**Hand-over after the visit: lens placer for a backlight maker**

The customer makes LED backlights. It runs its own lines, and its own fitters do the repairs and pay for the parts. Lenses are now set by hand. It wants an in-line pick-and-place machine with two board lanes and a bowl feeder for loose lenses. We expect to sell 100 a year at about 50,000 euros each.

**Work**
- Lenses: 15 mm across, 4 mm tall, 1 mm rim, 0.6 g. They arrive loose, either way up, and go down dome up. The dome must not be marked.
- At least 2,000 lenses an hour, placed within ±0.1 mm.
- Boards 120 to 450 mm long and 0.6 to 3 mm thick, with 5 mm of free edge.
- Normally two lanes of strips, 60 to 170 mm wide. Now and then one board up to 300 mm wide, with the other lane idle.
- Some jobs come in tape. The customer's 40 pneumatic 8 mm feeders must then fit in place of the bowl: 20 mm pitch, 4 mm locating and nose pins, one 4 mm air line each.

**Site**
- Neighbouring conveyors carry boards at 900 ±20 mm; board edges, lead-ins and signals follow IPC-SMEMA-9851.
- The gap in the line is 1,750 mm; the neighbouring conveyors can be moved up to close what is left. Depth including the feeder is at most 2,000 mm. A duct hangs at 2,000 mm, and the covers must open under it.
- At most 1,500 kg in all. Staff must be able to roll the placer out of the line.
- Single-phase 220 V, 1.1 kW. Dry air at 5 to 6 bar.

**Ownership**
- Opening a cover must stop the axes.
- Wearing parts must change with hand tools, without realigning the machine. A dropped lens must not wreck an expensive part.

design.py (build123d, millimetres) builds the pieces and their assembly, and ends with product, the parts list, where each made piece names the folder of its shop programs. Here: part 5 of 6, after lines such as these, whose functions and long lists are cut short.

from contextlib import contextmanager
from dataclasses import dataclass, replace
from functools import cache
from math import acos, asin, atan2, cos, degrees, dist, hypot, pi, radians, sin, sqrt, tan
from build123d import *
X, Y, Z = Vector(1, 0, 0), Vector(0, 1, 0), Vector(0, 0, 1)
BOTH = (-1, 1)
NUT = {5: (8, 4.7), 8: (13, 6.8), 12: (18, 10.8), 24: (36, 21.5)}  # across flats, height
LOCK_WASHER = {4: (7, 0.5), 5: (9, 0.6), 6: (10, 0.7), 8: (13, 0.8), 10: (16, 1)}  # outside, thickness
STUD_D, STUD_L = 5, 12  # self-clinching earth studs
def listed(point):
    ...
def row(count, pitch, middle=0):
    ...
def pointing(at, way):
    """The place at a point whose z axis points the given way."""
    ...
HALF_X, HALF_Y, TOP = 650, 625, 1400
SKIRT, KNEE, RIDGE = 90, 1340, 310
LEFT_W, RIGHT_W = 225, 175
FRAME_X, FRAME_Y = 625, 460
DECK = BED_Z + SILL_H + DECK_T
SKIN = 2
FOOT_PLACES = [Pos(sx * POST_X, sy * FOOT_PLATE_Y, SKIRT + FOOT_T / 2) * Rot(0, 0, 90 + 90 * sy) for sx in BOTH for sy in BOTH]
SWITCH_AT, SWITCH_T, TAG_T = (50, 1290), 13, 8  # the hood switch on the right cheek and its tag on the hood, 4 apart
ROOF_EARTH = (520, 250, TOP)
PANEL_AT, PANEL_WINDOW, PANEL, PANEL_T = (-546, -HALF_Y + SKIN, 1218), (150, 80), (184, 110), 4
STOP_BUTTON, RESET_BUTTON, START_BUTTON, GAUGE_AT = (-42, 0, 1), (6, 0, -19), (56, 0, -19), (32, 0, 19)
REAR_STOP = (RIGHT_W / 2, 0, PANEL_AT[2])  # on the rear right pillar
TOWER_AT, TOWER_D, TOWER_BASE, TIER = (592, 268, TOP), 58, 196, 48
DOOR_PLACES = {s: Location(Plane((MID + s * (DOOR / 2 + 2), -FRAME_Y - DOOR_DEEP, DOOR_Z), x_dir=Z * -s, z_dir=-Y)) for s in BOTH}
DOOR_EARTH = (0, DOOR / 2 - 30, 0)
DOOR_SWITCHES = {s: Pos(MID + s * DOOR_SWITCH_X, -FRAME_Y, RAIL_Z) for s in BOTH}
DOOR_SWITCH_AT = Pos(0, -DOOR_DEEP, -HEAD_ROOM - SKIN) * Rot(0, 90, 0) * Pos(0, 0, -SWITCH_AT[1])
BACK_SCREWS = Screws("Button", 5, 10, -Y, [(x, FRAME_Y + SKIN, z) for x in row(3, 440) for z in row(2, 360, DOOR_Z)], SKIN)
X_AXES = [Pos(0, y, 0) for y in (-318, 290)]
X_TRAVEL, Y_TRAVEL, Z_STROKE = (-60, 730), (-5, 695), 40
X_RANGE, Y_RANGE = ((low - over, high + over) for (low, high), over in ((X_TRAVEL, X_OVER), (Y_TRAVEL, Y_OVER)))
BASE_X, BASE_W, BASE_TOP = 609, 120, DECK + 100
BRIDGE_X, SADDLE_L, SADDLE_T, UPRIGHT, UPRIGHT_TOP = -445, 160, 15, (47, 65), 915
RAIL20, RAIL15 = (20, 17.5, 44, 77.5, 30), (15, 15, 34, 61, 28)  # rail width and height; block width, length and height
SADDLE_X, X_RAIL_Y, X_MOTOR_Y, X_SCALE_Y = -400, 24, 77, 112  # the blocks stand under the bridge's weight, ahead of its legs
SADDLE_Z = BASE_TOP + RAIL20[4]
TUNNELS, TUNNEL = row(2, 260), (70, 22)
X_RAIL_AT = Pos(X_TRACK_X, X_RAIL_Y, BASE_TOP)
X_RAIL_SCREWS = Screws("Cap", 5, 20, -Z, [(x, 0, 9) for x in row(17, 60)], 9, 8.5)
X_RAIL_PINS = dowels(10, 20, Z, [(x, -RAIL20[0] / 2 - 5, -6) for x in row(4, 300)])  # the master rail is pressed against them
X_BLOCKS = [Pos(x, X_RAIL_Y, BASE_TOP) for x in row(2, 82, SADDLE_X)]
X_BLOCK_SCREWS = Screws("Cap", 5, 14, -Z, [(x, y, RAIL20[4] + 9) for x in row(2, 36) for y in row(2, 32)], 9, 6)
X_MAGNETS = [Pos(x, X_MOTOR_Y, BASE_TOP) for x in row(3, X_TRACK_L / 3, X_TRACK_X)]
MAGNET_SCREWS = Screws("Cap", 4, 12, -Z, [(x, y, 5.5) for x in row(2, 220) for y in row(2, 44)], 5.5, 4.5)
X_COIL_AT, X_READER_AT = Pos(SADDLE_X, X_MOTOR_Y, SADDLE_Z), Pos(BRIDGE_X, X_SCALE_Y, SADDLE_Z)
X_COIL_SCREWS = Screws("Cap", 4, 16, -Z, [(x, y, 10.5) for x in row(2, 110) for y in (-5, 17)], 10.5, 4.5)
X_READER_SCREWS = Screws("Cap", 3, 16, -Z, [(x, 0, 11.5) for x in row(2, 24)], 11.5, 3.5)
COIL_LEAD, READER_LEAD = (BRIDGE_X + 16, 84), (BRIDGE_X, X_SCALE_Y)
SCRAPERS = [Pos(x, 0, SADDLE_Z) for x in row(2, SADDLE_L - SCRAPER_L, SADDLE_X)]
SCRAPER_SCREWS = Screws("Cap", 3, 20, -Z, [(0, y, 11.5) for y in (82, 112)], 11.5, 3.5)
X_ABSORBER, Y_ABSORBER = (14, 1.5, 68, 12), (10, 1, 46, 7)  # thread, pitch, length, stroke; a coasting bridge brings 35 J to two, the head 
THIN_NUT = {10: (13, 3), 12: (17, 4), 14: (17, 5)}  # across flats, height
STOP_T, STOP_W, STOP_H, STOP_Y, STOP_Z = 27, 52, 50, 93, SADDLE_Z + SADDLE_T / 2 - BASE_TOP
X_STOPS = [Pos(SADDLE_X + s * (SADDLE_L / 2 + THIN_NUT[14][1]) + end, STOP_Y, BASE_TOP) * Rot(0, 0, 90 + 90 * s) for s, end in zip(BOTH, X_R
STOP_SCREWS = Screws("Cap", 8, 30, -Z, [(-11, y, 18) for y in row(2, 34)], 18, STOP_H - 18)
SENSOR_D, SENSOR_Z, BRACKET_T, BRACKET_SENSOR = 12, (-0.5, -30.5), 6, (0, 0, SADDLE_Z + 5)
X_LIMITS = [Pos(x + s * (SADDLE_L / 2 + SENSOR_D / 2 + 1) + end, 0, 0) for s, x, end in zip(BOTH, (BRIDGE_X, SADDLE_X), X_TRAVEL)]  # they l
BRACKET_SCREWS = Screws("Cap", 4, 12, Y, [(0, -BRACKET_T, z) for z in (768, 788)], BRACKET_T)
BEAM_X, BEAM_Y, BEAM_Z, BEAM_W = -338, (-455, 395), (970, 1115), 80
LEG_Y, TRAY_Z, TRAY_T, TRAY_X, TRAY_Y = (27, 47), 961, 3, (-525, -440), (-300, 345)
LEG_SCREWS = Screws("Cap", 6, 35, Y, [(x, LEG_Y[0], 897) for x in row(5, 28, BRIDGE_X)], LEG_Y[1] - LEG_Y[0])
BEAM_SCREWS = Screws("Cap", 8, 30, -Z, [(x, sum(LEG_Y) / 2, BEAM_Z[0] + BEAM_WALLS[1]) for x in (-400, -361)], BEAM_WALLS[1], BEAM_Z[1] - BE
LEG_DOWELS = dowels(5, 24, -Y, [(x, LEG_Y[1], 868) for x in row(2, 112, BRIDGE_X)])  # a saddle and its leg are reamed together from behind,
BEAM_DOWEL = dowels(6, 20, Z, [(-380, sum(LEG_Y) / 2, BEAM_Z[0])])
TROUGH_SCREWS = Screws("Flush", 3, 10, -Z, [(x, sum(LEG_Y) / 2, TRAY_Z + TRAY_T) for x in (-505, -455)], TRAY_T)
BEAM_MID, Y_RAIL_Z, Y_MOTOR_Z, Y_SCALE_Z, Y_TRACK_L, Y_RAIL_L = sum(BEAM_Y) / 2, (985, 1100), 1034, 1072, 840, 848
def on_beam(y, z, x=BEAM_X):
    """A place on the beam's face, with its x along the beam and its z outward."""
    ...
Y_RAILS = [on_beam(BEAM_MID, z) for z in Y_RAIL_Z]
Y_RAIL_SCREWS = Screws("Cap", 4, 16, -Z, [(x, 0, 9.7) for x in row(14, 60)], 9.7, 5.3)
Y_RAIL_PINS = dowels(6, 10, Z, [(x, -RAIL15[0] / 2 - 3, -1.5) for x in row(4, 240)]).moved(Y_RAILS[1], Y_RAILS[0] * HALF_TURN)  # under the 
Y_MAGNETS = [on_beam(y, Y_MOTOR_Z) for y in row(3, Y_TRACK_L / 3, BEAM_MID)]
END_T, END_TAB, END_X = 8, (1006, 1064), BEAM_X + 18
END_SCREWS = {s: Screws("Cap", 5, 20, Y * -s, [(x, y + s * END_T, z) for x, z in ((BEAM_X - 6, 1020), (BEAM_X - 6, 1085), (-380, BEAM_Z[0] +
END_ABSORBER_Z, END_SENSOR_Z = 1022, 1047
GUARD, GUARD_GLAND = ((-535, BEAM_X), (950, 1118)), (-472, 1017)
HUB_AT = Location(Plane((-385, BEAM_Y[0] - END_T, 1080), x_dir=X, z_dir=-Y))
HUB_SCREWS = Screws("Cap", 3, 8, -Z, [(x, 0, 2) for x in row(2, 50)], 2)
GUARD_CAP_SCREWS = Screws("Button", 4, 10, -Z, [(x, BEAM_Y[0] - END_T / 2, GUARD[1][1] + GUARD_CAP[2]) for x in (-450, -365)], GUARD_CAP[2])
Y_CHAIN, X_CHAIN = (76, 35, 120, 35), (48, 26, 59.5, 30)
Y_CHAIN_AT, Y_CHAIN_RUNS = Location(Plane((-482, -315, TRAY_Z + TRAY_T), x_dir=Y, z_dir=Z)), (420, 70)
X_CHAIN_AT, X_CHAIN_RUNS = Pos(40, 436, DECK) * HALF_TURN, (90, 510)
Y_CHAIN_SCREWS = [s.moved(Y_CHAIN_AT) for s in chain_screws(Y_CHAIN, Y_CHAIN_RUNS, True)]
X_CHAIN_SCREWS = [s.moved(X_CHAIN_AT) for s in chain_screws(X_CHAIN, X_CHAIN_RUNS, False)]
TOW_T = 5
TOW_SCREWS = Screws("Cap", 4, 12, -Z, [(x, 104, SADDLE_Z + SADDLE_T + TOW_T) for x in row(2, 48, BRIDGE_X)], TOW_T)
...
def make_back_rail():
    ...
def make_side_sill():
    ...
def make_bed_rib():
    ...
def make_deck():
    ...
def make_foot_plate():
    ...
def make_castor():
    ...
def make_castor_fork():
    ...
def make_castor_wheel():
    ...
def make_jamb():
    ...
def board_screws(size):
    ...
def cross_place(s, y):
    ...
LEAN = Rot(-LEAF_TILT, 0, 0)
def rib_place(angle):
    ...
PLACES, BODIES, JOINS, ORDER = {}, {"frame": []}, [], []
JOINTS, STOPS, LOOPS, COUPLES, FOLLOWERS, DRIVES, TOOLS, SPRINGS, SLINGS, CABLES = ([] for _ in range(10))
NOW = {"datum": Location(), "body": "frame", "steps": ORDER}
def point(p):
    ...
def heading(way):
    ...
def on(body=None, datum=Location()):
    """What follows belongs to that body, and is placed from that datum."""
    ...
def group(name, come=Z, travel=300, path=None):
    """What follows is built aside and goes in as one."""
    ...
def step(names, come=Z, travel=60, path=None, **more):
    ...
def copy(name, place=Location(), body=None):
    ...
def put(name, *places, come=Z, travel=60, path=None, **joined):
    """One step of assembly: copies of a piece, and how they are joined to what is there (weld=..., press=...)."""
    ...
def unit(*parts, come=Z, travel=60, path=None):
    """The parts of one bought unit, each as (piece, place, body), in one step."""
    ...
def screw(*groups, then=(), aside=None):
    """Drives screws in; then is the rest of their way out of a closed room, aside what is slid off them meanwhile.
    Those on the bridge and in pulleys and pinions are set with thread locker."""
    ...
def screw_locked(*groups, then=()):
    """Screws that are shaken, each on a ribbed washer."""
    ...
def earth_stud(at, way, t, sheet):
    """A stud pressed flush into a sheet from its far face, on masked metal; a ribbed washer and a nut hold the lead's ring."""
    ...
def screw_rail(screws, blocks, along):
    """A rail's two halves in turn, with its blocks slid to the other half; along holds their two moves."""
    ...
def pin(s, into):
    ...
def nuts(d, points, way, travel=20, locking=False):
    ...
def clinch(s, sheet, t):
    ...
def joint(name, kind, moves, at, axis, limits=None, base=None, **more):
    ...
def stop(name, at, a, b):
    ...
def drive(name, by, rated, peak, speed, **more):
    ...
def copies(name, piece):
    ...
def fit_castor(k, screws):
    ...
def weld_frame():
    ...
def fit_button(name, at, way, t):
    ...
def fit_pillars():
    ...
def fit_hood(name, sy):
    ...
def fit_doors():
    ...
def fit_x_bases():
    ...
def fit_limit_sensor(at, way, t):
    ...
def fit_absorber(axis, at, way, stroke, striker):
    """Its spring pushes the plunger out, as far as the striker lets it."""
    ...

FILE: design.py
def fit_bridge():
    coils, collars, saddles = [], [], []
    for k, axis in enumerate(X_AXES):
        with on(datum=axis):
            if not k:
                pin(X_RAIL_PINS.moved(X_RAIL_AT), "X base-1")
            _, *blocks = unit(("X rail", X_RAIL_AT), *[("X block", place, "bridge") for place in X_BLOCKS])
            screw_rail(X_RAIL_SCREWS.moved(X_RAIL_AT), blocks, (X * X_TRAVEL[1], None))
            magnets = put("X magnets", *X_MAGNETS)
            screw(MAGNET_SCREWS.moved(*X_MAGNETS))
            put("X scale", Pos(BRIDGE_X + sum(X_RANGE) / 2, X_SCALE_Y, BASE_TOP), glue=f"X base-{k + 1}")
            for place in X_STOPS:
                with on(datum=place):
                    with group(f"end stop {len(collars) + 1}"):
                        put("End stop")
                        fit_absorber("X", (THIN_NUT[14][1], 0, STOP_Z), X, X_ABSORBER[3], f"Saddle-{k + 1}")
                        collars.append(put("X absorber nut", pointing((0, 0, STOP_Z), X), come=X))
                    screw(STOP_SCREWS)
            for n, place in enumerate(X_LIMITS * k, 1):
                with on(datum=place):
                    with group(f"x limit {n}"):
                        put("Sensor bracket")
                        fit_limit_sensor(BRACKET_SENSOR, Y, BRACKET_T)
                    screw(BRACKET_SCREWS, then=[Y * -40, Z * 250])
            with on("bridge"):
                with group(f"saddle {k + 1}"):
                    saddles.append(put("Saddle"))
                    coils.append(put("X coil", X_COIL_AT, come=-Z))
                    put("X read head", X_READER_AT, come=-Z)
                    screw(X_COIL_SCREWS.moved(X_COIL_AT), X_READER_SCREWS.moved(X_READER_AT))
                    if not k:
                        put("Scraper", *SCRAPERS, come=-Z)
                        screw(SCRAPER_SCREWS.moved(*SCRAPERS))
                screw(X_BLOCK_SCREWS.moved(*X_BLOCKS))
                pin(LEG_DOWELS, saddles[-1])
                leg = put("Bridge leg", path=[Y * -16, Z * 60])
                screw(LEG_SCREWS)
                pin(BEAM_DOWEL, leg)
    joint("x", "slide", "bridge", (BRIDGE_X, 0, SADDLE_Z), X, X_RANGE)
    drive("x", (magnets[0], coils[1]), 220, 660, 1500)
    for end, collar in zip(X_RANGE, collars):
        stop("x", end, saddles[0], collar)
    chain = put("X chain", X_CHAIN_AT)
    screw(X_CHAIN_SCREWS[0], then=[Z * 30, Y * 60])
    SLINGS.append([chain, "frame", "bridge"])
    with on("bridge"):
        plate = put("Tow plate", X_AXES[1])
        put("Long bush", X_AXES[1] * Pos(*READER_LEAD, SADDLE_Z + SADDLE_T + TOW_T), travel=10, press=plate)
        screw_locked(TOW_SCREWS.moved(X_AXES[1]), BOND_SCREW.moved(X_AXES[0]))
        screw(X_CHAIN_SCREWS[1], then=[Z * -30, Y * 60])
        with group("chain trough", travel=60):
            clinch(Y_CHAIN_SCREWS[0], put("Chain trough"), TRAY_T)
        screw(TROUGH_SCREWS.moved(*X_AXES))
        with group("beam"):
            pin(Y_RAIL_PINS, put("Beam"))
            for rail, z in zip(Y_RAILS, Y_RAIL_Z):
                blocks = [HEAD_AT * place for place in Y_BLOCKS if place.position.Z == z]
                _, *blocks = unit(("Y rail", rail), *[("Y block", place, "head") for place in blocks], *[("Y wiper", place * Pos(x, 0, 0), "head") for place in blocks for x in row(2, RAIL15[3] - 4)], come=X)
                screw_rail(Y_RAIL_SCREWS.moved(rail), blocks, (Y * Y_TRAVEL[1], None))
            magnets = put("Y magnets", *Y_MAGNETS, come=X)
            screw(MAGNET_SCREWS.moved(*Y_MAGNETS))
            put("Y scale", on_beam(BEAM_MID, Y_SCALE_Z), come=X, glue="Beam-1")
            ends = []
            for s, y, name in zip(BOTH, BEAM_Y, ("Front guard", "Beam end")):
                ends.append(put(name, come=Y * s))
                screw(END_SCREWS[s])
                fit_absorber("Y", (END_X, y, END_ABSORBER_Z), Y * -s, Y_ABSORBER[3], f"Striker-{len(ends)}")
                put("Y absorber nut", pointing((END_X, y + s * END_T, END_ABSORBER_Z), Y * s), come=Y * s)
                fit_limit_sensor((END_X, y, END_SENSOR_Z), Y * -s, END_T)
            put("Sensor hub", HUB_AT, come=-Y)
            put("Cable gland", pointing((GUARD_GLAND[0], BEAM_Y[0] - END_T, GUARD_GLAND[1]), -Y), come=-Y)
            put("Guard cap")
            screw(HUB_SCREWS.moved(HUB_AT), GUARD_CAP_SCREWS)
        screw(BEAM_SCREWS.moved(*X_AXES))
        with on("head", HEAD_AT):
            coil = fit_head()
        joint("y", "slide", "head", (BEAM_X, HEAD_AT.position.Y, Y_MOTOR_Z), Y, Y_RANGE)
        drive("y", (magnets[0], coil), 80, 240, 1500)
        for k, (end, plate) in enumerate(zip(Y_RANGE, ends), 1):
            stop("y", end, f"Striker-{k}", plate)
        chain = put("Y chain", Y_CHAIN_AT, path=[Z * 35, X * -100])
        screw(Y_CHAIN_SCREWS[0], then=[Z * 40])
        with on("head"):
            screw(Y_CHAIN_SCREWS[1], then=[Z * 40])
        SLINGS.append([chain, "bridge", "head"])


def fit_camera(name, place):
    with on(datum=place):
        with group(name.lower(), X, 40):
            put(name)
            put("Ring light", come=-Z, glue=put("Camera lens", come=-Z))  # screwed on, and locked with varnish
            put("Camera mount", come=-X)
            screw(CAMERA_SCREWS)
        screw(MOUNT_SCREWS)


def fit_board(name, size, place):
    with on(datum=place):
        put("Board spacer", *[Pos(p.X, p.Y, 0) for p in board_screws(size).spots()], travel=10)
        put(name, Pos(0, 0, SPACER_H), travel=30)
        screw(board_screws(size))


def fit_head():
    with group("carriage", X):
        put("Carriage")
        coil = put("Y coil", Y_COIL_AT, come=-X)
        put("Y read head", Y_READER_AT, come=-X)
        put("Striker", *STRIKERS, come=-X)
        screw(Y_COIL_SCREWS.moved(Y_COIL_AT), Y_READER_SCREWS.moved(Y_READER_AT), STRIKER_SCREWS.moved(*STRIKERS))
    screw(Y_BLOCK_SCREWS.moved(*Y_BLOCKS))
    for k, spindle in enumerate(SPINDLES, 1):
        with on(datum=spindle):
            fit_spindle(k)
    fit_camera("Mark camera", CAMERA_AT)
    fit_board("Head board", HEAD_BOARD, HEAD_BOARD_AT)
    with group("head shelf"):
        put("Head shelf")
        put("Ejector", *EJECTORS)
        screw(EJECTOR_SCREWS.moved(*EJECTORS))
        put("Spring anchor", *[p * pointing((SPRING_X, SPRING_Y, CARRIAGE_Z[1]), -Z) for p in SPINDLES], come=-Z)
    screw(SHELF_SCREWS)
    for k, spindle in enumerate(SPINDLES, 1):
        with on(datum=spindle):
            low, high = (SPRING_X, SPRING_Y, SPRING_Z[0] + 2.5), (SPRING_X, SPRING_Y, SPRING_Z[1])
            SPRINGS.append({"copy": put("Lift spring", Pos(low), come=X), "from": [f"slide {k}", point(low)], "to": ["head", point(high)]})
            stop(f"z{k}", 0, f"Rack-{k}", "Head shelf-1")
    put("Head cover", come=-Y, travel=120)
    screw(COVER_SCREWS)
    return coil


def fit_spindle(k):
    slide, rotor, nozzle = f"slide {k}", f"pinion {k}", f"nozzle {k}"
    _, guide = unit(("Z rail", Z_RAIL_AT), ("Z block", Z_BLOCK_AT, slide), come=X)
    screw_rail(Z_RAIL_SCREWS.moved(Z_RAIL_AT), [guide], (None, Z * -Z_STROKE))
    screw(Z_STOP_SCREW)
    stop(f"z{k}", -Z_STROKE, guide, f"Cap screw M4x6-{len(PLACES['Cap screw M4x6'])}")
    motor = unit(("Z motor", Z_MOTOR_AT), ("Z motor shaft", Z_MOTOR_AT, rotor), come=-X)
    screw(Z_MOTOR_SCREWS.moved(Z_MOTOR_AT))
    with on(rotor):
        with group(rotor, X):
            pinion = put("Pinion", PINION_AT)
            screw(PINION_SCREW.moved(PINION_AT))
    with on(slide):
        with group(slide, X):
            put("Z slide")
            rack = put("Rack", come=-X)
            screw(RACK_SCREWS)
            put("Spring post", pointing((SLIDE_X + SLIDE_T, SPRING_Y, SPRING_Z[0]), X), come=X)
        screw(Z_BLOCK_SCREWS.moved(Z_BLOCK_AT))
        turner = unit(("R motor", R_MOTOR_AT), ("R shaft", R_MOTOR_AT, nozzle), ("Rotary fitting", R_MOTOR_AT), path=[Z * 22, X * 60])
        screw(R_MOTOR_SCREWS.moved(R_MOTOR_AT))
        joint(f"r{k}", "hinge", nozzle, (NOZZLE_X, 0, SLIDE_Z[0]), Z, (-180, 180))
    with on(nozzle, Pos(NOZZLE_X, 0, NOZZLE_Z)):
        holder, magnet = unit(("Nozzle holder",), ("Nozzle magnet",), come=-Z, travel=20)
        JOINS.append([magnet, holder, "glue"])
        screw(HOLDER_SCREW)
        with group(nozzle, -Z, 20):
            shank = put("Nozzle", magnet=magnet)
            lip = put("Nozzle lip", come=-Z, press=shank)
        TOOLS.append({"on": lip, "at": point((0, 0, 0)), "payload_kg": 0.02})
    joint(f"z{k}", "slide", slide, (SLIDE_X, 0, Z_BLOCK_Z), Z, (-Z_STROKE, 0))
    joint(rotor, "hinge", rotor, PINION_AT.position, X)
    COUPLES.append({"follows": rotor, "drive": f"z{k}", "ratio": degrees(1 / PINION_R), "between": [pinion, rack]})
    drive(f"z{k}", motor, 10, 13, 500)
    drive(f"r{k}", turner[:2], 0.02, 0.03, 1800)


TUBE_ENDS, EYE_ENDS, MOTOR_ENDS = [], [], []


def side(s, x=0):
    """A place on the lane side of a rail that looks toward s x y."""
    return Pos(x, 0, 0) * Rot(0, 0, 90 - 90 * s)


def fit_cylinder(s, x, body):
    """Each lane has one valve for its clamps and one for its stop."""
    with on(datum=side(s, x)):
        put("Port ring", pointing((0, PORT_SEAT[1] / 2, PORT_Z), Y), come=Y)
        parts = unit(("Air cylinder",), ("Piston rod", Location(), body), come=Y)
        screw(CYLINDER_SCREWS)
        put("Air elbow", Location(Plane((0, -PLATE_T, PORT_Z), x_dir=-Z, z_dir=-Y)), come=-Y)
        TUBE_ENDS.append((NOW["body"], Vector(point((0, -PLATE_T - 7.5, PORT_Z - 18))), body.replace(" inner", "")))
    return parts

def build_rail(name, s):
    """One conveyor rail with its idlers, bed, clamp and cap; s is the side of its lane."""
    put("Conveyor rail", Pos(0, PLATE_T * (s < 0), 0))
    for k, at in enumerate((*END_IDLERS, SNUB), 1):
        unit(("Idler stud", wheel_place(s, at)), ("Idler wheel", wheel_place(s, at), f"{name} idler {k}"), come=Y * s)
        joint(f"{name} idler {k}", "hinge", f"{name} idler {k}", (at[0], s * 2, at[1]), Y)
    put("Belt bed", side(s), come=Y * s)
    screw(BED_SCREWS.moved(side(s)))
    cylinders = [fit_cylinder(s, x, f"{name} clamp") for x in (-CLAMP_X, CLAMP_X)]
    with on(f"{name} clamp"):
        bars = {"clamp": put("Clamp bar", side(s))}
        screw(ROD_SCREW.moved(side(s, -CLAMP_X), side(s, CLAMP_X)))
    joint(f"{name} clamp", "slide", f"{name} clamp", (0, s * ROD_Y, ROD_TOP), Z, (0, CLAMP_TRAVEL))
    drive(f"{name} clamp", cylinders[0], 68, 92, 30)
    if s > 0:
        onward = heading(X)[0]
        cylinder = fit_cylinder(s, onward * STOP_X, f"{name} stop")
        with on(f"{name} stop"):
            bars["stop"] = put("Board stop", side(s, onward * STOP_X))
            screw(ROD_SCREW.moved(side(s, onward * STOP_X)))
        joint(f"{name} stop", "slide", f"{name} stop", (onward * STOP_X, ROD_Y, ROD_TOP), Z, (0, CLAMP_TRAVEL))
        drive(f"{name} stop", cylinder, 34, 46, 30)
        places = [side(s, onward * x) for x in EYES]
        home, eyes = places[1], [places[0], *places[2:]]
        put("Sensor block", *places, come=Y)
        put("Sensor block", home * Pos(0, EYE_OFF, 0), come=Y)
        put("Board sensor", *eyes, come=Y)
        put("Width sensor", home, come=Y)
        screw(EYE_SCREWS.moved(*eyes), HOME_SCREWS.moved(home))
        EYE_ENDS.extend((NOW["body"], Vector(point((place * Pos(0, EYE_OFF * (1 + (place is home)) + EYE[1] / 2, EYE_Z[0])).position))) for place in places)
    cap = put("Guide cap", side(s))
    screw(LIP_SCREWS.moved(side(s)))
    for kind, bar in bars.items():
        stop(f"{name} {kind}", CLAMP_TRAVEL, bar, cap)


def fit_belt(name, s):
    """The motor of an inner rail lies under the other lane's nose."""
    with on(datum=belt_motor_place(s)):
        motor = unit(("Belt motor",), ("Belt motor shaft", Location(), f"{name} pulley"), come=-Z)
        screw(BELT_MOTOR_SCREWS)
        MOTOR_ENDS.append((NOW["body"], Vector(point((0, 0, -BELT_MOTOR_L / 2))) - Z * 21))
    with on(f"{name} pulley", wheel_place(s, PULLEY)), group(f"{name} pulley", travel=20):
        pulley = put("Drive pulley")
        screw(PULLEY_SCREW)
    joint(f"{name} belt", "hinge", f"{name} pulley", (PULLEY[0], -s * PLATE_T, PULLEY[1]), Y)
    drive(f"{name} belt", motor, 0.25, 0.42, 1900)
    belt = copy("Belt", Pos(0, s * sum(BELT_Y) / 2, 0))
    step([belt], None, in_place="wound")  # it is endless, and stretched over its wheels from the lane side
    for k in (1, 2, 3):
        COUPLES.append({"follows": f"{name} idler {k}", "drive": f"{name} belt", "between": [BODIES[f"{name} idler {k}"][0], pulley], "belt": belt, **({"crossed": True} if k == 3 else {})})


def fit_conveyor():
    for s in BOTH:
        put("Side plate", Pos((s - 1) * GUIDE_X, 0, 0), come=X * s)
        screw(SIDE_SCREWS[s].moved(*X_AXES))
        _, *blocks = unit(("Cross rail", cross_place(s, CROSS_RAIL_Y)), *[("Cross block", cross_place(s, y), body) for body, (y, _) in CARRIAGES.items()])
        screw_rail(CROSS_RAIL_SCREWS.moved(cross_place(s, CROSS_RAIL_Y)), blocks, (Y * LANE_TRAVEL, None))
    for body, (y, x) in CARRIAGES.items():
        rotor = f"{body} screw"
        with on(datum=Pos(x, 0, 0)):
            with group(rotor):
                motor, lead = unit(("Width motor", LEAD_MOTOR_AT), ("Width screw", LEAD_MOTOR_AT, rotor))
                put("Pedestal", Pos(0, PEDESTAL_Y[0], 0), come=Y, travel=480)
                screw(LEAD_MOTOR_SCREWS.moved(LEAD_MOTOR_AT))
                with on(body):
                    nut = put("Width nut", Pos(0, y, 0), come=Y, travel=420)
                    put("Nut hanger", Pos(0, y, 0), come=Y, travel=420)
                    screw(NUT_SCREWS.moved(Pos(0, y, 0)))
                place = pointing((0, PEDESTAL_Y[1] - PEDESTAL_T / 2, LEAD_Z), Y)
                outer, inner = unit(("Lead outer ring", place), ("Lead inner ring", place, rotor), come=Y)
                JOINS.append([inner, lead, "glue"])
                put("Pedestal", Pos(0, PEDESTAL_Y[1], 0), come=Y, glue=outer)
            screw(PEDESTAL_SCREWS.moved(*[Pos(0, at, 0) for at in PEDESTAL_Y]))
            joint(rotor, "hinge", rotor, (0, 0, LEAD_Z), Y)
        joint(body, "slide", body, (0, y, SIDE_TOP), Y, (0, LANE_TRAVEL), **({"after": {"rear rail": LANE_TRAVEL}} if x < 0 else {}))
        COUPLES.append({"follows": rotor, "drive": body, "ratio": -360 / LEAD, "between": [lead, nut], "unit": True})
        drive(body, (motor, lead), 120, 240, 20)

    def shoes(body):
        with on(body):
            put("Rail shoe", *[Pos(s * GUIDE_X, CARRIAGES[body][0], 0) for s in BOTH])
            screw(SHOE_SCREWS.moved(*[cross_place(s, CARRIAGES[body][0]) for s in BOTH]))

    def carry(body, s):
        y, x = CARRIAGES[body]
        screw(CARRY_SCREWS.moved(*[Pos(at, y, 0) * Rot(0, 0, 90 + 90 * s) for at in (-GUIDE_X, x, GUIDE_X)]), then=[Y * s * 16, Z * 150])
    shoes("middle rails")
    for k, lane in enumerate(LANES, 1):
        with on("middle rails"):
            with on(datum=lane * Pos(0, LANE, 0)), group(f"lane {k} inner", Z, 150):
                build_rail(f"lane {k} inner", -1)
            carry("middle rails", 2 * k - 3)
    for k, lane in enumerate(LANES, 1):
        with on("middle rails", lane * Pos(0, LANE, 0)):
            fit_belt(f"lane {k} inner", -1)
    shoes("rear rail")
    for k, (lane, body) in enumerate(zip(LANES, ("frame", "rear rail")), 1):
        with on(body, lane), group(f"lane {k}", path=[Y * -14, Z * 150]):
            build_rail(f"lane {k}", 1)
            fit_belt(f"lane {k}", 1)
            if k == 1:
                put("Rail foot", *RAIL_FEET, come=-Y)
                screw(RAIL_END_SCREWS.moved(*RAIL_FEET))
    screw(RAIL_FOOT_SCREWS.moved(*[LANES[0] * place for place in RAIL_FEET]))
    with on("rear rail"):
        carry("rear rail", 1)
    put("Rail post", *[Pos(s * POST_X_AT, FIXED_RAIL_Y, 0) for s in BOTH], travel=220)
    screw(POST_SCREWS.moved(X_AXES[0]), then=[Y * 250, Z * 300])
    screw(POST_TOP_SCREWS.moved(LANES[0]))


def fit_feeder_bank():
    put("Bank post", *BANK_POSTS)
    screw(BANK_POST_SCREW.moved(*BANK_POSTS))
    with group("feeder bank"):
        put("Bank web")
        for place in MANIFOLDS:
            unit(("Valve manifold", place), ("Feeder valves", place), come=-Y)
        screw(MANIFOLD_SCREWS.moved(*MANIFOLDS))
        fit_camera("Part camera", PART_CAMERA_AT)
        put("Reject bin", BIN_AT, come=Y)
        screw(BIN_SCREWS.moved(BIN_AT))
        put("Feeder table", come=-Y, travel=100)
        put("Feeder bar", come=-Y, travel=100)
        screw(TABLE_SCREWS)
        put("Feeder fitting", *[Pos(x, FITTING_Y, TABLE_Z[0]) for x in SLOT_X], come=-Z, travel=10)
    screw(WEB_SCREWS.moved(*BANK_POSTS))


def build_cabinet():
    floor = put("Cabinet floor")
    posts = put("Cabinet post", *[Pos(x, y, 0) * Rot(0, 0, degrees(atan2(y / CORNER[1], x / CORNER[0])) + 135) for x, y in CORNERS], weld=floor)  # the two outer seams are dressed flush
    top = put("Cabinet top", weld=posts)
    earth_stud(FLOOR_EARTH, Z, FLOOR_T, floor)
    put("Grommet", Pos(*LEAD_HOLE, CABINET_Z[1]), Pos(*SPARE_HOLE, CABINET_Z[1]), BOWL_AT * Pos(*COIL_HOLE, CABINET_Z[1]), press=top)
    screw_locked(SPARE_SCREW)
    for k, place in enumerate(CABINET_CASTORS, len(FOOT_PLACES) + 1):
        with on(datum=place):
            fit_castor(k, CABINET_CASTOR_SCREWS)
            nuts(8, CABINET_CASTOR_SCREWS.spots(CABINET_CASTOR_SCREWS.grip), Z, locking=True)
    for k, (x, y) in enumerate(CORNERS, 1):
        with group(f"cabinet foot {k}", -Z, 50):
            put("Cabinet foot", Pos(x, y, 0))
            nuts(12, [(x, y, CABINET_Z[0] - NUT[12][1])], Z, 60)


def close_cabinet():
    for angle, name in zip(WALLS, ("front", "right", "back", "left")):
        with on(datum=WALLS[angle]):
            with group(f"cabinet {name}", -Y, 150):
                wall = put(f"Cabinet {name}")
                if name == "front":
                    with group("controller plate", Y, 60):
                        earth_stud(CABINET_EARTH[name], Y, CARRIER_T, put("Controller plate"))
                    screw(CARRIER_SCREWS)
                    for place in CONTROLLERS:
                        unit(("Feeder controller", place), ("Controller display", place), come=Y)
                    screw(CONTROLLER_SCREWS.moved(*CONTROLLERS))
                else:
                    earth_stud(CABINET_EARTH[name], Y, PANEL_SHEET, wall)
                if name == "right":
                    put("Junction box", come=Y)
                    screw(JUNCTION_SCREWS)
                if name == "back":
                    fit_gland((-150, 0, 180), -Y, PANEL_SHEET)
            screw(WALL_SCREWS[angle])


def build_bowl_drive():
    with group("bowl drive"):
        base = put("Drive base")
        put("Grommet", Pos(*COIL_HOLE, DRIVE_BASE[3]), press=base)
        put("Grommet", pointing((*COIL_HOLE, DRIVE_BASE[1]), -Z), come=-Z, press=base)
        for x, y in MOUNTS:
            unit(("Mount rubber", Pos(x, y, 0)), ("Mount disc", Pos(x, y, 0)), come=-Z)
        put("Electromagnet")
        put("Spring seat", *LEAF_AT)
        screw_locked(COIL_SCREWS, *[SEAT_SCREWS.moved(p) for p in LEAF_AT])
        with group("top disc"):
            pin(BOWL_DOWELS, put("Top disc"))
            put("Armature", come=-Z)
            put("Spring seat", *[p * UPSIDE_DOWN for p in LEAF_AT], come=-Z)
            screw_locked(ARMATURE_SCREWS, *[SEAT_SCREWS.moved(p * UPSIDE_DOWN) for p in LEAF_AT])
        for place in LEAF_AT:
            with on(datum=place * LEAN):
                put("Leaf spring", come=-X, travel=100)
                put("Leaf clamp", Location(), UPSIDE_DOWN, come=-X, travel=100)
                screw_locked(LEAF_SCREW, LEAF_SCREW.moved(UPSIDE_DOWN))
        put("Drum", travel=220)
        screw(*DRUM_SCREWS)
    nuts(8, [(x, y, CABINET_Z[1] - TABLE_T) for x, y in MOUNTS], -Z, locking=True)


def build_bowl():
    with group("bowl"):
        floor = put("Pan floor")
        put("Bowl boss", Pos(0, 0, BOWL_FLOOR), weld=floor)
        put("Bowl cone", Pos(0, 0, BOWL_FLOOR), weld=floor)
        put("Scoop", Pos(0, 0, BOWL_FLOOR), weld=floor)
        wall = put("Bowl wall", travel=120, weld=floor)
        ledges = [put("Ledge", Rot(0, 0, angle + LEDGE_START) * Pos(0, 0, LEDGE_Z), travel=2 * LEDGE_PITCH, weld=wall) for angle in GATES]
        NOW["steps"][-1].update(lead=LEDGE_PITCH, at=point((0, 0, LEDGE_Z)))
        stilts = put("Stilt", *[Pos(x, y, BOWL_FLOOR) for x, y in STILTS], weld=floor)
        walls = [wall, put("Pan wall", travel=120, weld=floor)]
        ribs = [put(name, rib_place(angle), weld=walls if angle > PAN_GATE[0] else wall) for name, (_, angles) in RIBS.items() for angle in angles]
        track = put("Outer track", Pos(0, 0, LANE_FLOOR - BOWL_T), weld=[*walls, *stilts, *ribs])
        fences = {name: put(f"{name} fence", Pos(0, 0, LANE_FLOOR), weld=track) for name in GUIDE_ENDS}
        put("Wiper", *[Rot(0, 0, angle + WIPER_AT) * Pos(0, 0, WALL_TOP - BOWL_T) for angle in GATES], weld=wall)
        put("Bowl rim", weld=wall)
        for name, fence in fences.items():
            put(f"{name} guide", Pos(*SPIRAL[0], LANE_FLOOR + FENCE_H), weld=fence)
        put("Exit guide", Pos(groove_line(1)[-1].centre) * Pos(0, 0, LANE_FLOOR + FENCE_H), weld=fences["Outer"])
    screw_locked(CENTRE_SCREW)
    (x, y), r = SPIRAL
    put("Lens", *[Pos(x, y, LANE_FLOOR) * Rot(0, 0, a) * Pos(r + off, 0, 0) for off in GROOVES for a in row(7, 14, 205 + off / 2)], rests=track)
    r = BOWL_IN - LENS_D / 2 - 0.3
    normal = Vector(tan(radians(LEDGE_CANT)), -LEDGE_PITCH / (2 * pi * r), 1)
    for ledge, angle in zip(ledges, GATES):
        z = LEDGE_Z + LEDGE_T / 2 - (r - LEDGE_R) * normal.X + 0.02
        put("Lens", *[Rot(0, 0, angle + LEDGE_START + a) * pointing((r, 0, z + LEDGE_PITCH * a / 360), normal) for a in row(7, 9, LEDGE_ARC - 40)], rests=ledge)


def build_stand():
    with group("stand"):
        foot = put("Stand foot")
        column = put("Stand column", Pos(0, 0, (STAND_Z[0] + STAND_Z[1]) / 2), weld=foot)
        put("Stand head", weld=column)
    screw_locked(STAND_SCREWS)
    with group("vibrator", travel=60):
        unit(("Vibrator base",), ("Vibrator body",), *[("Vibrator cover", Pos(s * 27.5, 0, 0)) for s in BOTH])
        put("Stand rod", *[Pos(x, y, VIBRATOR_Z[0] + 14) for x, y in STAND_RODS], come=-Z)
        nuts(8, [(x, y, VIBRATOR_Z[0]) for x, y in STAND_RODS], -Z, 120)
        nuts(8, [(x, y, STAND_Z[2] + NUT[8][1]) for x, y in STAND_RODS], -Z, 40)
        track = put("Straight track")
        screw_locked(TRACK_SCREWS)
        put("Track cover")
        put("Pick nest", NEST_AT)
        screw(STRIP_SCREWS, NEST_SCREWS.moved(NEST_AT))
    nuts(8, [(x, y, STAND_Z[1]) for x, y in STAND_RODS], -Z, 25)
    put("Lens", *[NEST_AT * Pos(x, POCKET_Y, TRACK_FLOOR) for x in GROOVES], rests=track)


def fit_bowl_unit():
    with on("bowl unit", UNIT_AT), group("bowl unit", -Y, 500):
        build_cabinet()
        with on(datum=STAND_AT):
            build_stand()
        with on(datum=BOWL_AT):
            build_bowl_drive()
            build_bowl()
        close_cabinet()
    with on(datum=UNIT_AT):
        joint("bowl unit", "slide", "bowl unit", (0, 0, 0), -Y, (0, 600), loose=True)  # it stands free on its own feet


def fit_gland(at, way, t):
    put("Cable gland", pointing(at, way), come=way)
    put("Gland nut", pointing(Vector(at) - way * t, -way), come=-way)


def fit_electrics():
    with on(datum=ELECTRICS_AT), group("electrical plate", path=[Z * 8, Y * -1000]):
        put("Electrical plate")
        put("Earth bar", EARTH_AT)
        screw_locked(EARTH_SCREWS.moved(EARTH_AT))
        with on(datum=GRIP_AT):
            put("Gland bracket")
            screw(GRIP_SCREWS)
            for at in GRIP_GLANDS:
                fit_gland(at, Y, SKIN)
        for name in CASES:
            put(name, *case_places(name))
            screw(case_screws(name).moved(*case_places(name)))
        with on(datum=DIN_AT):
            rail = put("DIN rail")
            screw(DIN_SCREWS)
            for name, (xs, *_) in DIN_UNITS.items():
                put(name, *[Pos(x, 0, 0) for x in xs], snap=rail)
        fit_board("IO board", IO_BOARD, IO_BOARD_AT)
    for s in BOTH:  # the ribbed washers earth the frame
        screw_locked(replace(TRAY_SCREWS, points=[p for p in TRAY_SCREWS.spots() if s * p.Y > 0]), then=[Y * 200 * s])


def close_back():
    with group("back panel", Y):
        earth_stud(BACK_EARTH, -Y, SKIN, put("Back panel"))
        put("Fan", come=-Y)
        put("Air regulator", come=Y)
        fit_button("Main switch", MAIN_SWITCH_AT, Y, SKIN)
        fit_button("Console socket", CONSOLE_AT, Y, SKIN)
        screw(FAN_SCREWS, REGULATOR_SCREWS)
        fit_gland(MAINS_AT, Y, SKIN)
    screw(BACK_SCREWS)


# ---- Cables and air lines

GREY_LEAD, BLACK_LEAD, PURPLE_LEAD, RED_LEAD, WHITE_LEAD, EARTH_LEAD = (f"{c} rubber" for c in ("#9a9ca4", "black", "#4a4268", "#9c1c2c", "white", "#7ca428"))
AIR_TUBE, BLACK_TUBE = "#c8ccd0 plastic", "black plastic"
BEND, LOFT_Z, DECK_RUN = 3.4, 420, DECK + 8  # bend radius in diameters; heights at which cables cross the base and the deck


def cable(d, finish, *way):
    """A cable through corners, which are rounded. A name says to which body the next corners belong; a pair is a point and its direction."""
    body, stations, through = NOW["body"], [], []
    for item in way:
        if isinstance(item, str):
            body = item
        else:
            fixed = isinstance(item, tuple) and len(item) == 2
            stations.append((body, Vector(item[0] if fixed else item), Vector(item[1]).normalized() if fixed else None))
    for k, (body, p, given) in enumerate(stations):
        come = (p - stations[k - 1][1]).normalized() if k else None
        go = (stations[k + 1][1] - p).normalized() if k + 1 < len(stations) else None
        turn = come.get_angle(go) if come and go and not given else 0
        cut = BEND * d * tan(radians(turn / 2))
        ends = [(p - come * cut, come), (p + go * cut, go)] if turn > 1 else [(p, given or come or go)]
        through += [[body, point(at), heading(toward)] for at, toward in ends]
    CABLES.append({"d": d, "finish": finish, "through": through})


def socket(name, plug, k=0):
    """The corners from a socket in the front of a cased unit up to the loft."""
    (width, length, height), places, plugs = CASES[name]
    at = (ELECTRICS_AT * Pos(places[k][0] + row(len(plugs), width / len(plugs))[plugs.index(plug)], places[k][1] - length / 2, height / 2)).position
    return [at + Y * 4, at - Y * 32, (at.X, at.Y - 32, LOFT_Z)]


def terminal(name, x=0, s=1, k=0):
    """The corners from a screw terminal of a unit on the DIN rail up to the loft."""
    middles, _, length, height = DIN_UNITS[name]
    at = (ELECTRICS_AT * DIN_AT * Pos(middles[k] + x, s * (length / 2 + 22.5) / 2, 0.6 * height)).position
    return [at, (at.X, at.Y, LOFT_Z)]


def io(plug):
    at = (ELECTRICS_AT * IO_BOARD_AT * Pos(*IO_PLUGS[plug], SPACER_H + PCB_T)).position
    return [at, (at.X, at.Y, LOFT_Z)]


def regulator():
    x, y, z = AIR_AT
    return [(x, y - 16, z), (x, y - 60, z), (x, y - 60, LOFT_Z)]


FREE_EARTHS, FREE_SENSORS = iter(EARTH_WAYS), iter(row(14, 5))


def earth():
    """The next free way of the earth bar: one lead to each."""
    at = (ELECTRICS_AT * EARTH_AT * Pos(next(FREE_EARTHS), 0, 3)).position
    return [at, (at.X, at.Y, LOFT_Z)]


def sensor():
    """The next free sensor terminal: one lead to each."""
    return terminal("Sensor terminals", next(FREE_SENSORS))


def cord(d, x, y):
    """A plug on the floor, and the corners of its cord as far as that place."""
    put("Mains plug", pointing((x - 170, y, PLUG_R), X), come=-X)
    return [(x - 170, y, PLUG_R), (x - 130, y, PLUG_R), (x - 60, y, d / 2), (x, y, d / 2)]


def wire_base():
    x, y, z = MAINS_AT
    switch, console = Vector(MAIN_SWITCH_AT) - Y * 48, Vector(CONSOLE_AT) - Y * 30
    cable(9, BLACK_LEAD, *cord(9, x, y + 140), (x, y + 70, 4.5), (x, y + 70, z), (x, y - 95, z), (x, y - 95, switch.Z - 5), switch - Z * 5)
    x, y, z = AIR_AT
    cable(8, AIR_TUBE, (x, 640, 4), (x, y + 100, 4), (x, y + 100, z), (x, y + 56, z))
    cable(4, EARTH_LEAD, *terminal("Terminals", -70), *earth()[::-1])
    drives = [(name, k) for name in ("Servo drive", "Stepper drive") for k in range(len(CASES[name][1]))]
    links = [(9, [switch + Z * 5, switch + Z * 5 - Y * 20], terminal("Breaker")), (6, terminal("Breaker", 0, -1), socket("Mains filter", "line")), (6, socket("Mains filter", "load"), terminal("Terminals", 70, -1)),
             (6, terminal("Terminals", 60, -1), terminal("Contactor", -10, -1)), (6, terminal("Terminals", -60, -1), socket("Computer", "mains")),
             *[(6, terminal("Terminals", 50 + 10 * k), socket("Power supply", "mains", k)) for k in (0, 1)],
             (6, socket("Power supply", "output"), terminal("Terminals", 20)), (6, socket("Power supply", "output", 1), terminal("Contactor", 18, -1)),
             *[(6, terminal("Contactor", x), terminal("Contactor", x, -1, 1)) for x in (-10, 18)],
             *[(6, terminal("Contactor", 8 * k - 16, 1, 1), socket("Servo drive", "mains", k)) for k in (0, 1, 2)],
             *[(6, terminal("Contactor", 10 + 8 * k, 1, 1), socket("Stepper drive", "supply", k)) for k in (0, 1)],
             *[(4, socket("Computer", "axes"), socket(name, "command", k)) for name, k in drives],
             *[(4, terminal("Terminals", 5 * n - 15), socket(name, "logic", k)) for n, (name, k) in enumerate(drives)],
             *[(4, terminal("Safety relay", 6 * k - 12), socket("Servo drive", "stop", k)) for k in (0, 1, 2)],
             (4, terminal("Terminals", 10), terminal("Safety relay", -18)), *[(4, terminal("Safety relay", 9 + 9 * k), terminal("Contactor", 0, -1, k)) for k in (0, 1)],
             *[(6, socket("Stepper drive", pair), terminal("Terminals", x, -1)) for pair, x in (("first pair", -45), ("second pair", -35))],
             (4, socket("Stepper drive", "sensors"), terminal("Terminals", -53, -1)), (5, terminal("Terminals", -25, -1), io("head")),
             *[(5, terminal("Sensor terminals", x, -1), io(plug)) for plug, x in (("conveyor", -20), ("limits", 0), ("panel", 25))], (4, terminal("Sensor terminals", 12, -1), socket("Stepper drive", "sensors", 1)),
             (4, terminal("Terminals", 0, -1), io("supply")), (6, socket("Computer", "io"), io("computer")), (4, io("valves"), socket("Valve island", "coils")),
             (6, [console, console - Y * 40], socket("Computer", "screen"))]
    for d, a, b in links:
        cable(d, GREY_LEAD, *a, *b[::-1])
    cable(4, BLACK_LEAD, *terminal("Terminals", -20), (FAN_AT[0] + 55, 400, LOFT_Z), (FAN_AT[0] + 55, 400, FAN_AT[2]), (FAN_AT[0] + 55, FRAME_Y - 25, FAN_AT[2]))
    cable(6, AIR_TUBE, *regulator(), *socket("Valve island", "air")[::-1])
    x, y, z = BACK_EARTH
    cable(4, EARTH_LEAD, *earth(), (x, y - 70, LOFT_Z), (x, y - 45, z), (x, y - STUD_L, z))
    for s, door in zip(BOTH, ("left door", "right door")):  # a hanging loop follows the door
        x, y, z = (DOOR_PLACES[s] * Pos(DOOR_EARTH)).position + Y * STUD_L
        cable(4, EARTH_LEAD, *earth(), (x, y + 75, LOFT_Z), (x, y + 75, 270), door, (x, y + 30, 270), (x, y + 30, z), (x, y, z))

def wire_gantry():
    """Thirteen lines in two layers rise through the deck and run through the X carrier; seven go on through the Y carrier."""
    hx, hy, _ = HEAD_AT.position
    x_mid, y_mid = DECK + X_CHAIN[1] / 2, TRAY_Z + TRAY_T + Y_CHAIN[1] / 2
    over, beside = y_mid + 2 * Y_CHAIN[2], COIL_LEAD[0]

    def to_bridge(source, across, layer):
        x, y, z, bend = TUNNELS[0] + across, X_CHAIN_AT.position.Y - across, x_mid + 5 * layer, X_CHAIN_AT.position.X
        top = z + 2 * X_CHAIN[2] - 10 * layer
        return [*source, (x, -5 * layer, LOFT_Z), (x, -5 * layer, z), (x, y, z), ((bend, y, z), X), "bridge", ((bend, y, top), -X), (-510 + 5 * layer, y, top)]

    def to_head(source, across, layer, lane):
        x, bend, start = Y_CHAIN_AT.position.X + lane, Y_CHAIN_AT.position.Y, to_bridge(source, across, layer)
        return [*start, (*start[-1][:2], 1180), (x, 290 + lane, 1180), (x, 290 + lane, y_mid), ((x, bend, y_mid), -Y), "head", ((x, bend, over), Y), (x, hy + 175 - lane, over)]

    def head(*corners):
        return [(hx + x, hy + y, z) for x, y, z in corners]

    cable(8, BLACK_LEAD, *to_head(terminal("Terminals", -40), -15, -1, -18), *head((50, 193, over), (50, 120, 1255), (50, 46, 1255), (50, 46, 1174), (18, 46, 1174)))
    cable(6.5, PURPLE_LEAD, *to_head(socket("Servo drive", "motor", 2), -6.5, -1, -9), *head((34, 184, over), (64, 130, 1150), (64, 130, Y_COIL_LEAD[1]), (64, *Y_COIL_LEAD), (0, *Y_COIL_LEAD)))
    cable(4, PURPLE_LEAD, *to_head(socket("Servo drive", "encoder", 2), -17, 1, -2), *head((-7, 177, over), (-7, 177, Y_SCALE_Z), (-7, 18, Y_SCALE_Z)))
    cable(4, PURPLE_LEAD, *to_head(socket("Computer", "mark camera"), -12, 1, 4), *head((37, 171, over), (37, 110, 1245), (37, 38, 1245), (37, 38, CAMERA_AT.position.Z + CAMERA_L)))
    for k, ejector in enumerate(EJECTORS):
        x, y, z = ejector.position
        cable(4, AIR_TUBE, *to_head(regulator(), 5 * k - 7, 1, 10 + 6 * k), *head((-70 + 6 * k, 165 - 6 * k, over), (-70 + 6 * k, y, z + 18), (x - 22, y, z + 18)))
    x, y, z = SHELF_SCREWS.spots(-4)[-1]
    cable(4, EARTH_LEAD, *to_head(earth(), 17.5, 1, 22), *head((-115, 153, over), (-85, 153, over + 14), (x, 153, over + 14), (x, y, over + 14), (x, y, z)))
    for k, axis in enumerate(X_AXES):
        start, y = to_bridge(socket("Servo drive", "motor", k), 1.5 + 8 * k, -1), axis.position.Y + COIL_LEAD[1]
        up = (1000, 900)[k]
        cable(6.5, GREY_LEAD, *start, (*start[-1][:2], up), *[(beside, start[-1][1], up)][k:], (beside, y, up), (beside, y, SADDLE_Z))
    start, y = to_bridge(socket("Servo drive", "encoder", 1), 16, -1), X_AXES[1].position.Y + READER_LEAD[1]
    cable(4, GREY_LEAD, *start, (*start[-1][:2], 885), (READER_LEAD[0], y, 885), (READER_LEAD[0], y, SADDLE_Z))
    start, y = to_bridge(socket("Servo drive", "encoder"), 3, 1), X_AXES[0].position.Y + READER_LEAD[1]
    cable(4, GREY_LEAD, *start, (*start[-1][:2], 1008), (beside, start[-1][1], 1008), (beside, y + 16, 1008), (beside, y + 16, 945), (READER_LEAD[0], y, 910), (READER_LEAD[0], y, SADDLE_Z))
    start, (gx, gz), (x, y, z) = to_bridge(sensor(), 8, 1), GUARD_GLAND, HUB_AT.position - Y * 9
    cable(4, BLACK_LEAD, *start, (*start[-1][:2], gz), (beside, start[-1][1], gz), (beside, BEAM_Y[0] + 14, gz), (gx, BEAM_Y[0] + 14, gz), (gx, y - 26, gz), (gx, y - 26, z + 10), (x - 45, y, z + 10), (x - 20, y, z + 10))
    cable(3, BLACK_LEAD, "bridge", (x + 10, y, z - 20), (x + 10, y, END_SENSOR_Z), (x + 30, y - 27, END_SENSOR_Z), (END_X, y - 27, END_SENSOR_Z), (END_X, BEAM_Y[0] + SENSOR_Z[1], END_SENSOR_Z))
    behind, far = BEAM_X - BEAM_W - 3, BEAM_Y[1] - SENSOR_Z[1]
    cable(3, BLACK_LEAD, "bridge", (x - 10, y, z - 20), (x - 10, y, 947.5), (x - 10, -420, 947.5), (behind, -400, 947.5), (behind, -380, 985), (behind, far + 14, 985), (behind, far + 14, END_SENSOR_Z), (END_X, far + 14, END_SENSOR_Z), (END_X, far, END_SENSOR_Z))
    under = -4 - LOCK_WASHER[4][1]
    start, ((x, y, z), (bx, _, _)) = to_bridge(earth(), 13, 1), TOW_SCREWS.moved(X_AXES[1]).spots(under)
    cable(4, EARTH_LEAD, *start, (*start[-1][:2], 895), (x, y, 895), (x, y, z))
    _, by, bz = BOND_SCREW.moved(X_AXES[0]).spots(under)[0]
    cable(4, EARTH_LEAD, "bridge", (bx, y, z), (bx, y, 925), (beside, y, 955), (beside, y, 992), (beside, by + 54, 992), (beside, by + 54, 945), (bx, by, 935), (bx, by, bz))


def wire_head():
    def plug(name):
        return (HEAD_BOARD_AT * Pos(*HEAD_PLUGS[name], SPACER_H + PCB_T)).position

    for k, (spindle, ejector) in enumerate(zip(SPINDLES, EJECTORS), 1):
        y, (ex, ey, ez), slide = spindle.position.Y, ejector.position, f"slide {k}"
        p, motor = plug(f"z{k}"), (spindle * Z_MOTOR_AT).position
        cable(3, BLACK_LEAD, p, (30, p.Y, p.Z), (30, 84, 1180), (-45, 84, 1180), (-45, motor.Y, 1180), (-45, motor.Y, motor.Z + 14))
        p = plug(f"r{k}")  # this lead and the tube hang from loops over the head, which give the Z stroke
        cable(3, BLACK_LEAD, p, (62, p.Y, p.Z), (62, p.Y, 1250), (60, 6, 1275), slide, (58, y + 7, 1250), (58, y + 7, 1020), (NOZZLE_X + 10, y + 7, 1020))
        p = plug(f"ejector {k}")
        cable(3, GREY_LEAD, p, (70, p.Y, p.Z), (70, p.Y, 1180), (70, ey, ez + 13), (ex + 28, ey, ez + 13))
        cable(4, AIR_TUBE, (ex + 20, ey, ez + 35), (ex + 20, ey, 1280), slide, (58, y, 1280), (58, y, 1110), (NOZZLE_X, y, 1085), (NOZZLE_X, y, R_MOTOR_AT.position.Z + 52))
    p, (x, y, z) = plug("light"), CAMERA_AT.position + Vector(CAMERA_OFF, 0, -LENS_L - 5)
    cable(4, BLACK_LEAD, p, (78, p.Y, p.Z), (78, y, z), (x + 25, y, z))


def wire_deck():
    """Each line to the conveyor and the feeder bank has its own place in the right hole of the deck."""
    places = iter([(TUNNELS[1] + x, y) for y in row(6, 9) for x in row(7, 8)])

    def riser(source, z=DECK_RUN):
        x, y = next(places)
        return [*source, (x, y, LOFT_Z), (x, y, z)]

    def to_bank(source, y, z=DECK_RUN):
        start = riser(source, z)
        return [*start, (start[-1][0], y, start[-1][2])]

    valves = WEB_Y[0] - 28
    start, (x, _, z) = to_bank(io("feeders"), valves), MANIFOLDS[-1].position + Vector(40, 0, -34)
    cable(5, RED_LEAD, *start, (x, *start[-1][1:]), (x, valves, z))
    for k, place in enumerate(MANIFOLDS):
        if k:  # the bus and its supply loop on from node to node
            a, b = place.position.X - 24, MANIFOLDS[k - 1].position.X + 24
            cable(5, RED_LEAD, (a, valves, z), (a, valves, DECK + 3), ((a + b) / 2, valves - 14, DECK + 3), (b, valves, DECK + 3), (b, valves, z))
        for valve, slot in zip(VALVE_X, SLOT_X[8 * k:]):
            cable(4, BLACK_TUBE, ((place * Pos(valve, -42, 24)).position, Z), ((slot, FITTING_Y, TABLE_Z[0] - 21), Z))
        if k:
            cable(6, BLACK_TUBE, (place * Pos(65 - 8 * SLOT_PITCH, -28, 0)).position, (place * Pos(-65, -28, 0)).position)
    start, (x, y, z) = to_bank(regulator(), WEB_Y[0] - 60, DECK_RUN + 8), (MANIFOLDS[-1] * Pos(65, -28, 0)).position
    cable(6, BLACK_TUBE, *start, (x + 30, *start[-1][1:]), (x + 30, y, z), (x, y, z))
    x, y, z = (PART_CAMERA_AT * Pos(CAMERA_OFF, 0, CAMERA_L)).position
    for source, off, end in ((socket("Computer", "part camera"), -24, [(x, y, DECK_RUN), (x, y, z)]), (io("lamps"), 24, [(x - 45, y, DECK_RUN), (x - 45, y, z + 113), (x - 25, y, z + 113)])):
        lane = TUNNELS[0] + off
        cable(4, PURPLE_LEAD, *source, (lane, -20, LOFT_Z), (lane, -20, DECK_RUN), (lane, y, DECK_RUN), *end)
    for k, (_, x) in enumerate(CARRIAGES.values()):
        start, y = riser(socket("Stepper drive", "first pair", 1)), PEDESTAL_Y[0] - PEDESTAL_T / 2 - LEAD_MOTOR_L / 2
        cable(5, BLACK_LEAD, *start, (start[-1][0], y, DECK_RUN), (x, y, DECK_RUN), (x, y, LEAD_Z - 21))

    def loop(body, x, y, z):
        """A line to a moving rail is tied at the middle of the rail's travel, so that it reaches both ends."""
        return [(x, y + LANE_TRAVEL / 2, z)] * (body != "frame") + [body, (x, y, z)]

    for body, end in MOTOR_ENDS:
        (y, z, _), s = SIDE_HOLE, 1 if end.X > 0 else -1
        cable(5, BLACK_LEAD, *riser(socket("Stepper drive", "second pair", 1), z), (s * 560, y, z), (s * 645, y, z), (s * 645, y, z + 40), *loop(body, end.X, end.Y, z + 40), end)
    for body, end, valve in TUBE_ENDS:
        cable(4, AIR_TUBE, *riser(socket("Valve island", valve), DECK + 30), *loop(body, end.X, end.Y, DECK + 30), end)
    for body, end in EYE_ENDS:
        cable(3, BLACK_LEAD, *riser(sensor(), DECK + 30), *loop(body, end.X, end.Y, DECK + 30), end)
    for place in X_LIMITS:
        end = (X_AXES[1] * place * Pos(Vector(BRACKET_SENSOR) + Y * SENSOR_Z[1])).position
        cable(3, BLACK_LEAD, *riser(sensor()), (end.X, end.Y - 14, DECK_RUN), end - Y * 14, end)


def up_pillar(source, sx, sy, k, z):
    """Out through the frame's side and up between the frame and a pillar's wall."""
    x, y = sx * (FRAME_X + 8 + 5 * (k % 3)), sy * (RIDGE + 10 + 8 * (k // 3))
    return [*source, (sx * 480, y, LOFT_Z), (x, y, LOFT_Z), (x, y, z)]


def wire_covers():
    for k, (source, at, depth) in enumerate(((terminal("Safety relay", -18, -1), STOP_BUTTON, 48), (terminal("Safety relay", 0, -1), RESET_BUTTON, 42), (sensor(), START_BUTTON, 42), (sensor(), GAUGE_AT, 32))):
        end = Vector(PANEL_AT) + Vector(at) + Y * depth
        start = up_pillar(source, -1, -1, k, end.Z)
        cable(4, GREY_LEAD, *start, (start[-1][0], -540, end.Z), (end.X, -540, end.Z), end)
    end = Vector(PANEL_AT) + Vector(GAUGE_AT) + (8, 32, 8)
    start = up_pillar(regulator(), -1, -1, 4, end.Z)
    cable(4, AIR_TUBE, *start, (start[-1][0], -530, end.Z), (end.X, -530, end.Z), end)
    x, _, z = REAR_STOP
    start = up_pillar(terminal("Safety relay", -10, -1), 1, 1, 1, z)
    cable(4, GREY_LEAD, *start, (start[-1][0], 540, z), (HALF_X - x, 540, z), (HALF_X - x, HALF_Y - 48, z))
    for sy in BOTH:
        start, (x, y, z) = up_pillar(terminal("Safety relay", 13 + 4 * sy, -1), 1, sy, 0, 1245), (HALF_X - RIGHT_W - 6, sy * (HALF_Y - SWITCH_AT[0]), SWITCH_AT[1] - 8)
        cable(4, GREY_LEAD, *start, (start[-1][0], sy * 530, 1245), (x + 50, sy * 530, 1245), (x, sy * 530, 1245), (x, y, 1245), (x, y, z))
    for s, place in DOOR_SWITCHES.items():
        x, y, z = (place * DOOR_SWITCH_AT * Pos(SWITCH_T / 2, SWITCH_AT[0] + 18, SWITCH_AT[1])).position
        cable(4, GREY_LEAD, *terminal("Safety relay", 4.5 * s, -1), (x, y + 110, LOFT_Z), (x, y + 110, z), (x, y, z))
    start, (x, y, z) = up_pillar(earth(), 1, 1, 5, 1300), ROOF_EARTH
    cable(4, EARTH_LEAD, *start, (x, start[-1][1], 1340), (x, y, 1340), (x, y, z - STUD_L))
    start, (x, y, z) = up_pillar(io("lamps"), 1, 1, 3, 1240), TOWER_AT
    cable(5, BLACK_LEAD, *start, (x, start[-1][1], 1290), (x, y, 1320), (x, y, z + 26))
    put("Cable hook", Pos(HOOK_AT), come=X, glue="Front right pillar-1")
    for k, ((x, y, z), way) in enumerate(LINE_PLUGS):
        (gx, gy, gz), (_, py, pz) = (ELECTRICS_AT * GRIP_AT * Pos(GRIP_GLANDS[k])).position, io("line")[0]
        gripped = [(gx, py, pz), (gx, py, gz), (gx, gy - 50, gz), (gx, gy - 50, LOFT_Z)]
        start, sway = up_pillar(gripped, 1, -1, 4 + 3 * k, 1150), ((-200, -245, -277), (-215, -205, -150))[k]
        hanging_down = [(x, along, height) for along, height in zip(sway, (980, 790, 540))]
        cable(7, GREY_LEAD, *start, (595, start[-1][1], 1230), (595, -260 + 40 * k, 1320), (x, -215, 1270), *hanging_down, Vector(x, y, z) + Vector(way) * 70, plug := f"line plug {k + 1}", (x, y, z))
        with on(plug):
            put("Line plug", pointing((x, y, z), way), come=X)
        joint(plug, "ball", plug, (x, y, z), Vector(way).normalized(), slack=True)  # it dangles on its cable


def wire_bowl_unit():
    back, box, top = CABINET[1] / 2, CABINET[0] / 2 - 50, CABINET_Z[1]
    cable(8, BLACK_LEAD, *cord(8, 150, back + 130), (150, back + 60, 4), (150, back + 60, 180), (150, 100, 180), (box + 25, 100, 260), (box + 25, 100, 362))
    x, y, z = (WALLS[90] * Pos(CABINET_EARTH["right"])).position - X * STUD_L
    cable(4, EARTH_LEAD, (box, y, z + 45), (box - 30, y, z + 45), (box - 30, y, z), (x, y, z))
    x, y, z = (WALLS[0] * Pos(CABINET_EARTH["front"])).position + Y * STUD_L
    cable(4, EARTH_LEAD, (box, -60, z), (x, -60, z), (x, y, z))
    for angle, name, y in ((180, "back", 60), (270, "left", 30)):
        stud, inward = (WALLS[angle] * Pos(CABINET_EARTH[name]) * Pos(0, STUD_L, 0)).position, (Rot(0, 0, angle) * Pos(Y)).position
        cable(4, EARTH_LEAD, (box + 15, y, 362), (box + 15, y, stud.Z - 40), stud + inward * 40 - Z * 40, stud + inward * 40, stud)
    x, y, z = FLOOR_EARTH
    cable(4, EARTH_LEAD, (box + 15, y, 362), (box + 15, y, 220), (x, y, 160), (x, y, z + STUD_L))
    ends = [(WALLS[0] * place * Pos(0, 105, 0)).position for place in CONTROLLERS]
    for k, (x, y, z) in enumerate(ends):
        cable(6, GREY_LEAD, (box, -40 - 20 * k, z - 20), (x, -40 - 20 * k, z - 20), (x, y, z - 20))
    (x, y, z), (bx, by, _) = ends[0], BOWL_AT.position
    cable(6, GREY_LEAD, (x, y, z + 20), (x, y + 40, z + 20), (bx - 3, by + COIL_HOLE[1], z + 20), (bx - 3, by + COIL_HOLE[1], 760), (bx - 3, by + 34, 760))
    x, y, z = COIL_SCREWS.moved(BOWL_AT).spots(-6 - LOCK_WASHER[6][1])[1]
    cable(4, EARTH_LEAD, (box, by + COIL_HOLE[1], 420), (bx + 3, by + COIL_HOLE[1], 420), (bx + 3, by + COIL_HOLE[1], 745), (x, by + COIL_HOLE[1], 745), (x, y, 745), (x, y, z))
    (x, y, z), (lx, ly) = ends[1], LEAD_HOLE
    cable(5, WHITE_LEAD, (x, y, z + 20), (x, y + 30, z + 20), (x + 40, y + 80, 545), (lx, ly, 545), (lx, ly, VIBRATOR_Z[1] + 12), (TRACK_X + 29, ly, VIBRATOR_Z[1] + 12))
    loop = [((lx, ly + 5, 512), Z), ((lx, ly + 5, top + 10), Z), ((300, 190, 630), (1, 1, 0)), ((385, 215, 606), (0, -1, -0.2)), ((270, 40, 606), (-1, -0.5, 0)), ((135, 50, 630), (-0.3, 0.2, 1)), ((140, 62, 730), (0.3, 0, 1))]
    cable(3, BLACK_LEAD, *loop)  # the lead for a track-full sensor, unplugged
    put("Sensor plug", pointing(loop[-1][0], -Vector(loop[-1][1])), come=X)


weld_frame()
fit_x_bases()
fit_conveyor()
fit_feeder_bank()
fit_bridge()
fit_electrics()
close_back()
fit_doors()
fit_pillars()
fit_hood("front hood", -1)
fit_hood("rear hood", 1)
fit_bowl_unit()
wire_base()
wire_gantry()
with on("head", HEAD_AT):
    wire_head()
wire_deck()
wire_covers()
with on("bowl unit", UNIT_AT):
    wire_bowl_unit()


def over(k, x, y):
    """The values of the two long axes that bring nozzle k over a point."""
    tip = (HEAD_AT * SPINDLES[k - 1] * Pos(NOZZLE_X, 0, 0)).position
    return {"x": round(x - tip.X, 1), "y": round(y - tip.Y, 1)}


def dip(k, z):
    return [{"move": {f"z{k}": z - NOZZLE_Z}, "seconds": 0.2}, {"move": {f"z{k}": 0}, "seconds": 0.2}]


def cycle():
    """Boards run in and are clamped; both nozzles pick, pass the camera, and place in one lane each."""
    nests = [listed((UNIT_AT * STAND_AT * NEST_AT * Pos(x, POCKET_Y, 0)).position)[:2] for x in GROOVES]
    rails = {f"lane {k}{rail}": way for k, way in ((1, 1), (2, -1)) for rail in ("", " inner")}
    clamps, stops = [f"{rail} clamp" for rail in rails], ("lane 1 stop", "lane 2 stop")
    pick, place = TRACK_FLOOR + LENS_RIM, PLATE_Z[1] + LENS_RIM

    def belts(turns):
        return {f"{rail} belt": 360 * turns * way for rail, way in rails.items()}
    return [{"move": {**belts(2), **dict.fromkeys(stops, CLAMP_TRAVEL), **over(1, *nests[0])}, "seconds": 1},
            *dip(1, pick), {"move": {**dict.fromkeys(clamps, CLAMP_TRAVEL), **over(2, *nests[1])}, "seconds": 0.3}, *dip(2, pick),
            {"move": {**over(1, *listed((PART_CAMERA_AT * Pos(CAMERA_OFF, 0, 0)).position)[:2]), "r1": 90, "r2": -90}, "seconds": 0.6},
            {"move": {**over(1, 150, FIXED_RAIL_Y + LANE / 2), "r1": 180}, "seconds": 0.7}, *dip(1, place),
            {"move": {**over(2, 240, REAR_RAIL_Y - LANE / 2), "r2": -180}, "seconds": 0.5}, *dip(2, place),
            {"move": {"x": 680, "y": 640, **dict.fromkeys([*clamps, *stops], 0)}, "seconds": 0.7},
            {"move": {"x": 0, "y": 0, "r1": 0, "r2": 0, **belts(4)}, "seconds": 1.1}]

if __name__ == "__main__":
    assembly = Compound(children=[
        *copies("Foot plate", make_foot_plate()),  # Foot plate
        *copies("Side sill", make_side_sill()),  # Side sill
        *copies("Front sill", make_front_sill()),  # Front sill
        *copies("Back sill", make_back_sill()),  # Back sill
        *copies("Frame leg", make_frame_leg()),  # Frame leg
        *copies("Side rail", make_side_rail()),  # Side rail
        *copies("Front rail", make_front_rail()),  # Front rail
        *copies("Back rail", make_back_rail()),  # Back rail
        *copies("Bed rib", make_bed_rib()),  # Bed rib
        *copies("Deck", make_deck()),  # Deck
        *copies("Jamb", make_jamb()),  # Jamb
        *copies("Castor", make_castor()),  # Castor
        *copies("Castor fork", make_castor_fork()),  # Castor fork
        *copies("Castor wheel", make_castor_wheel()),  # Castor wheel
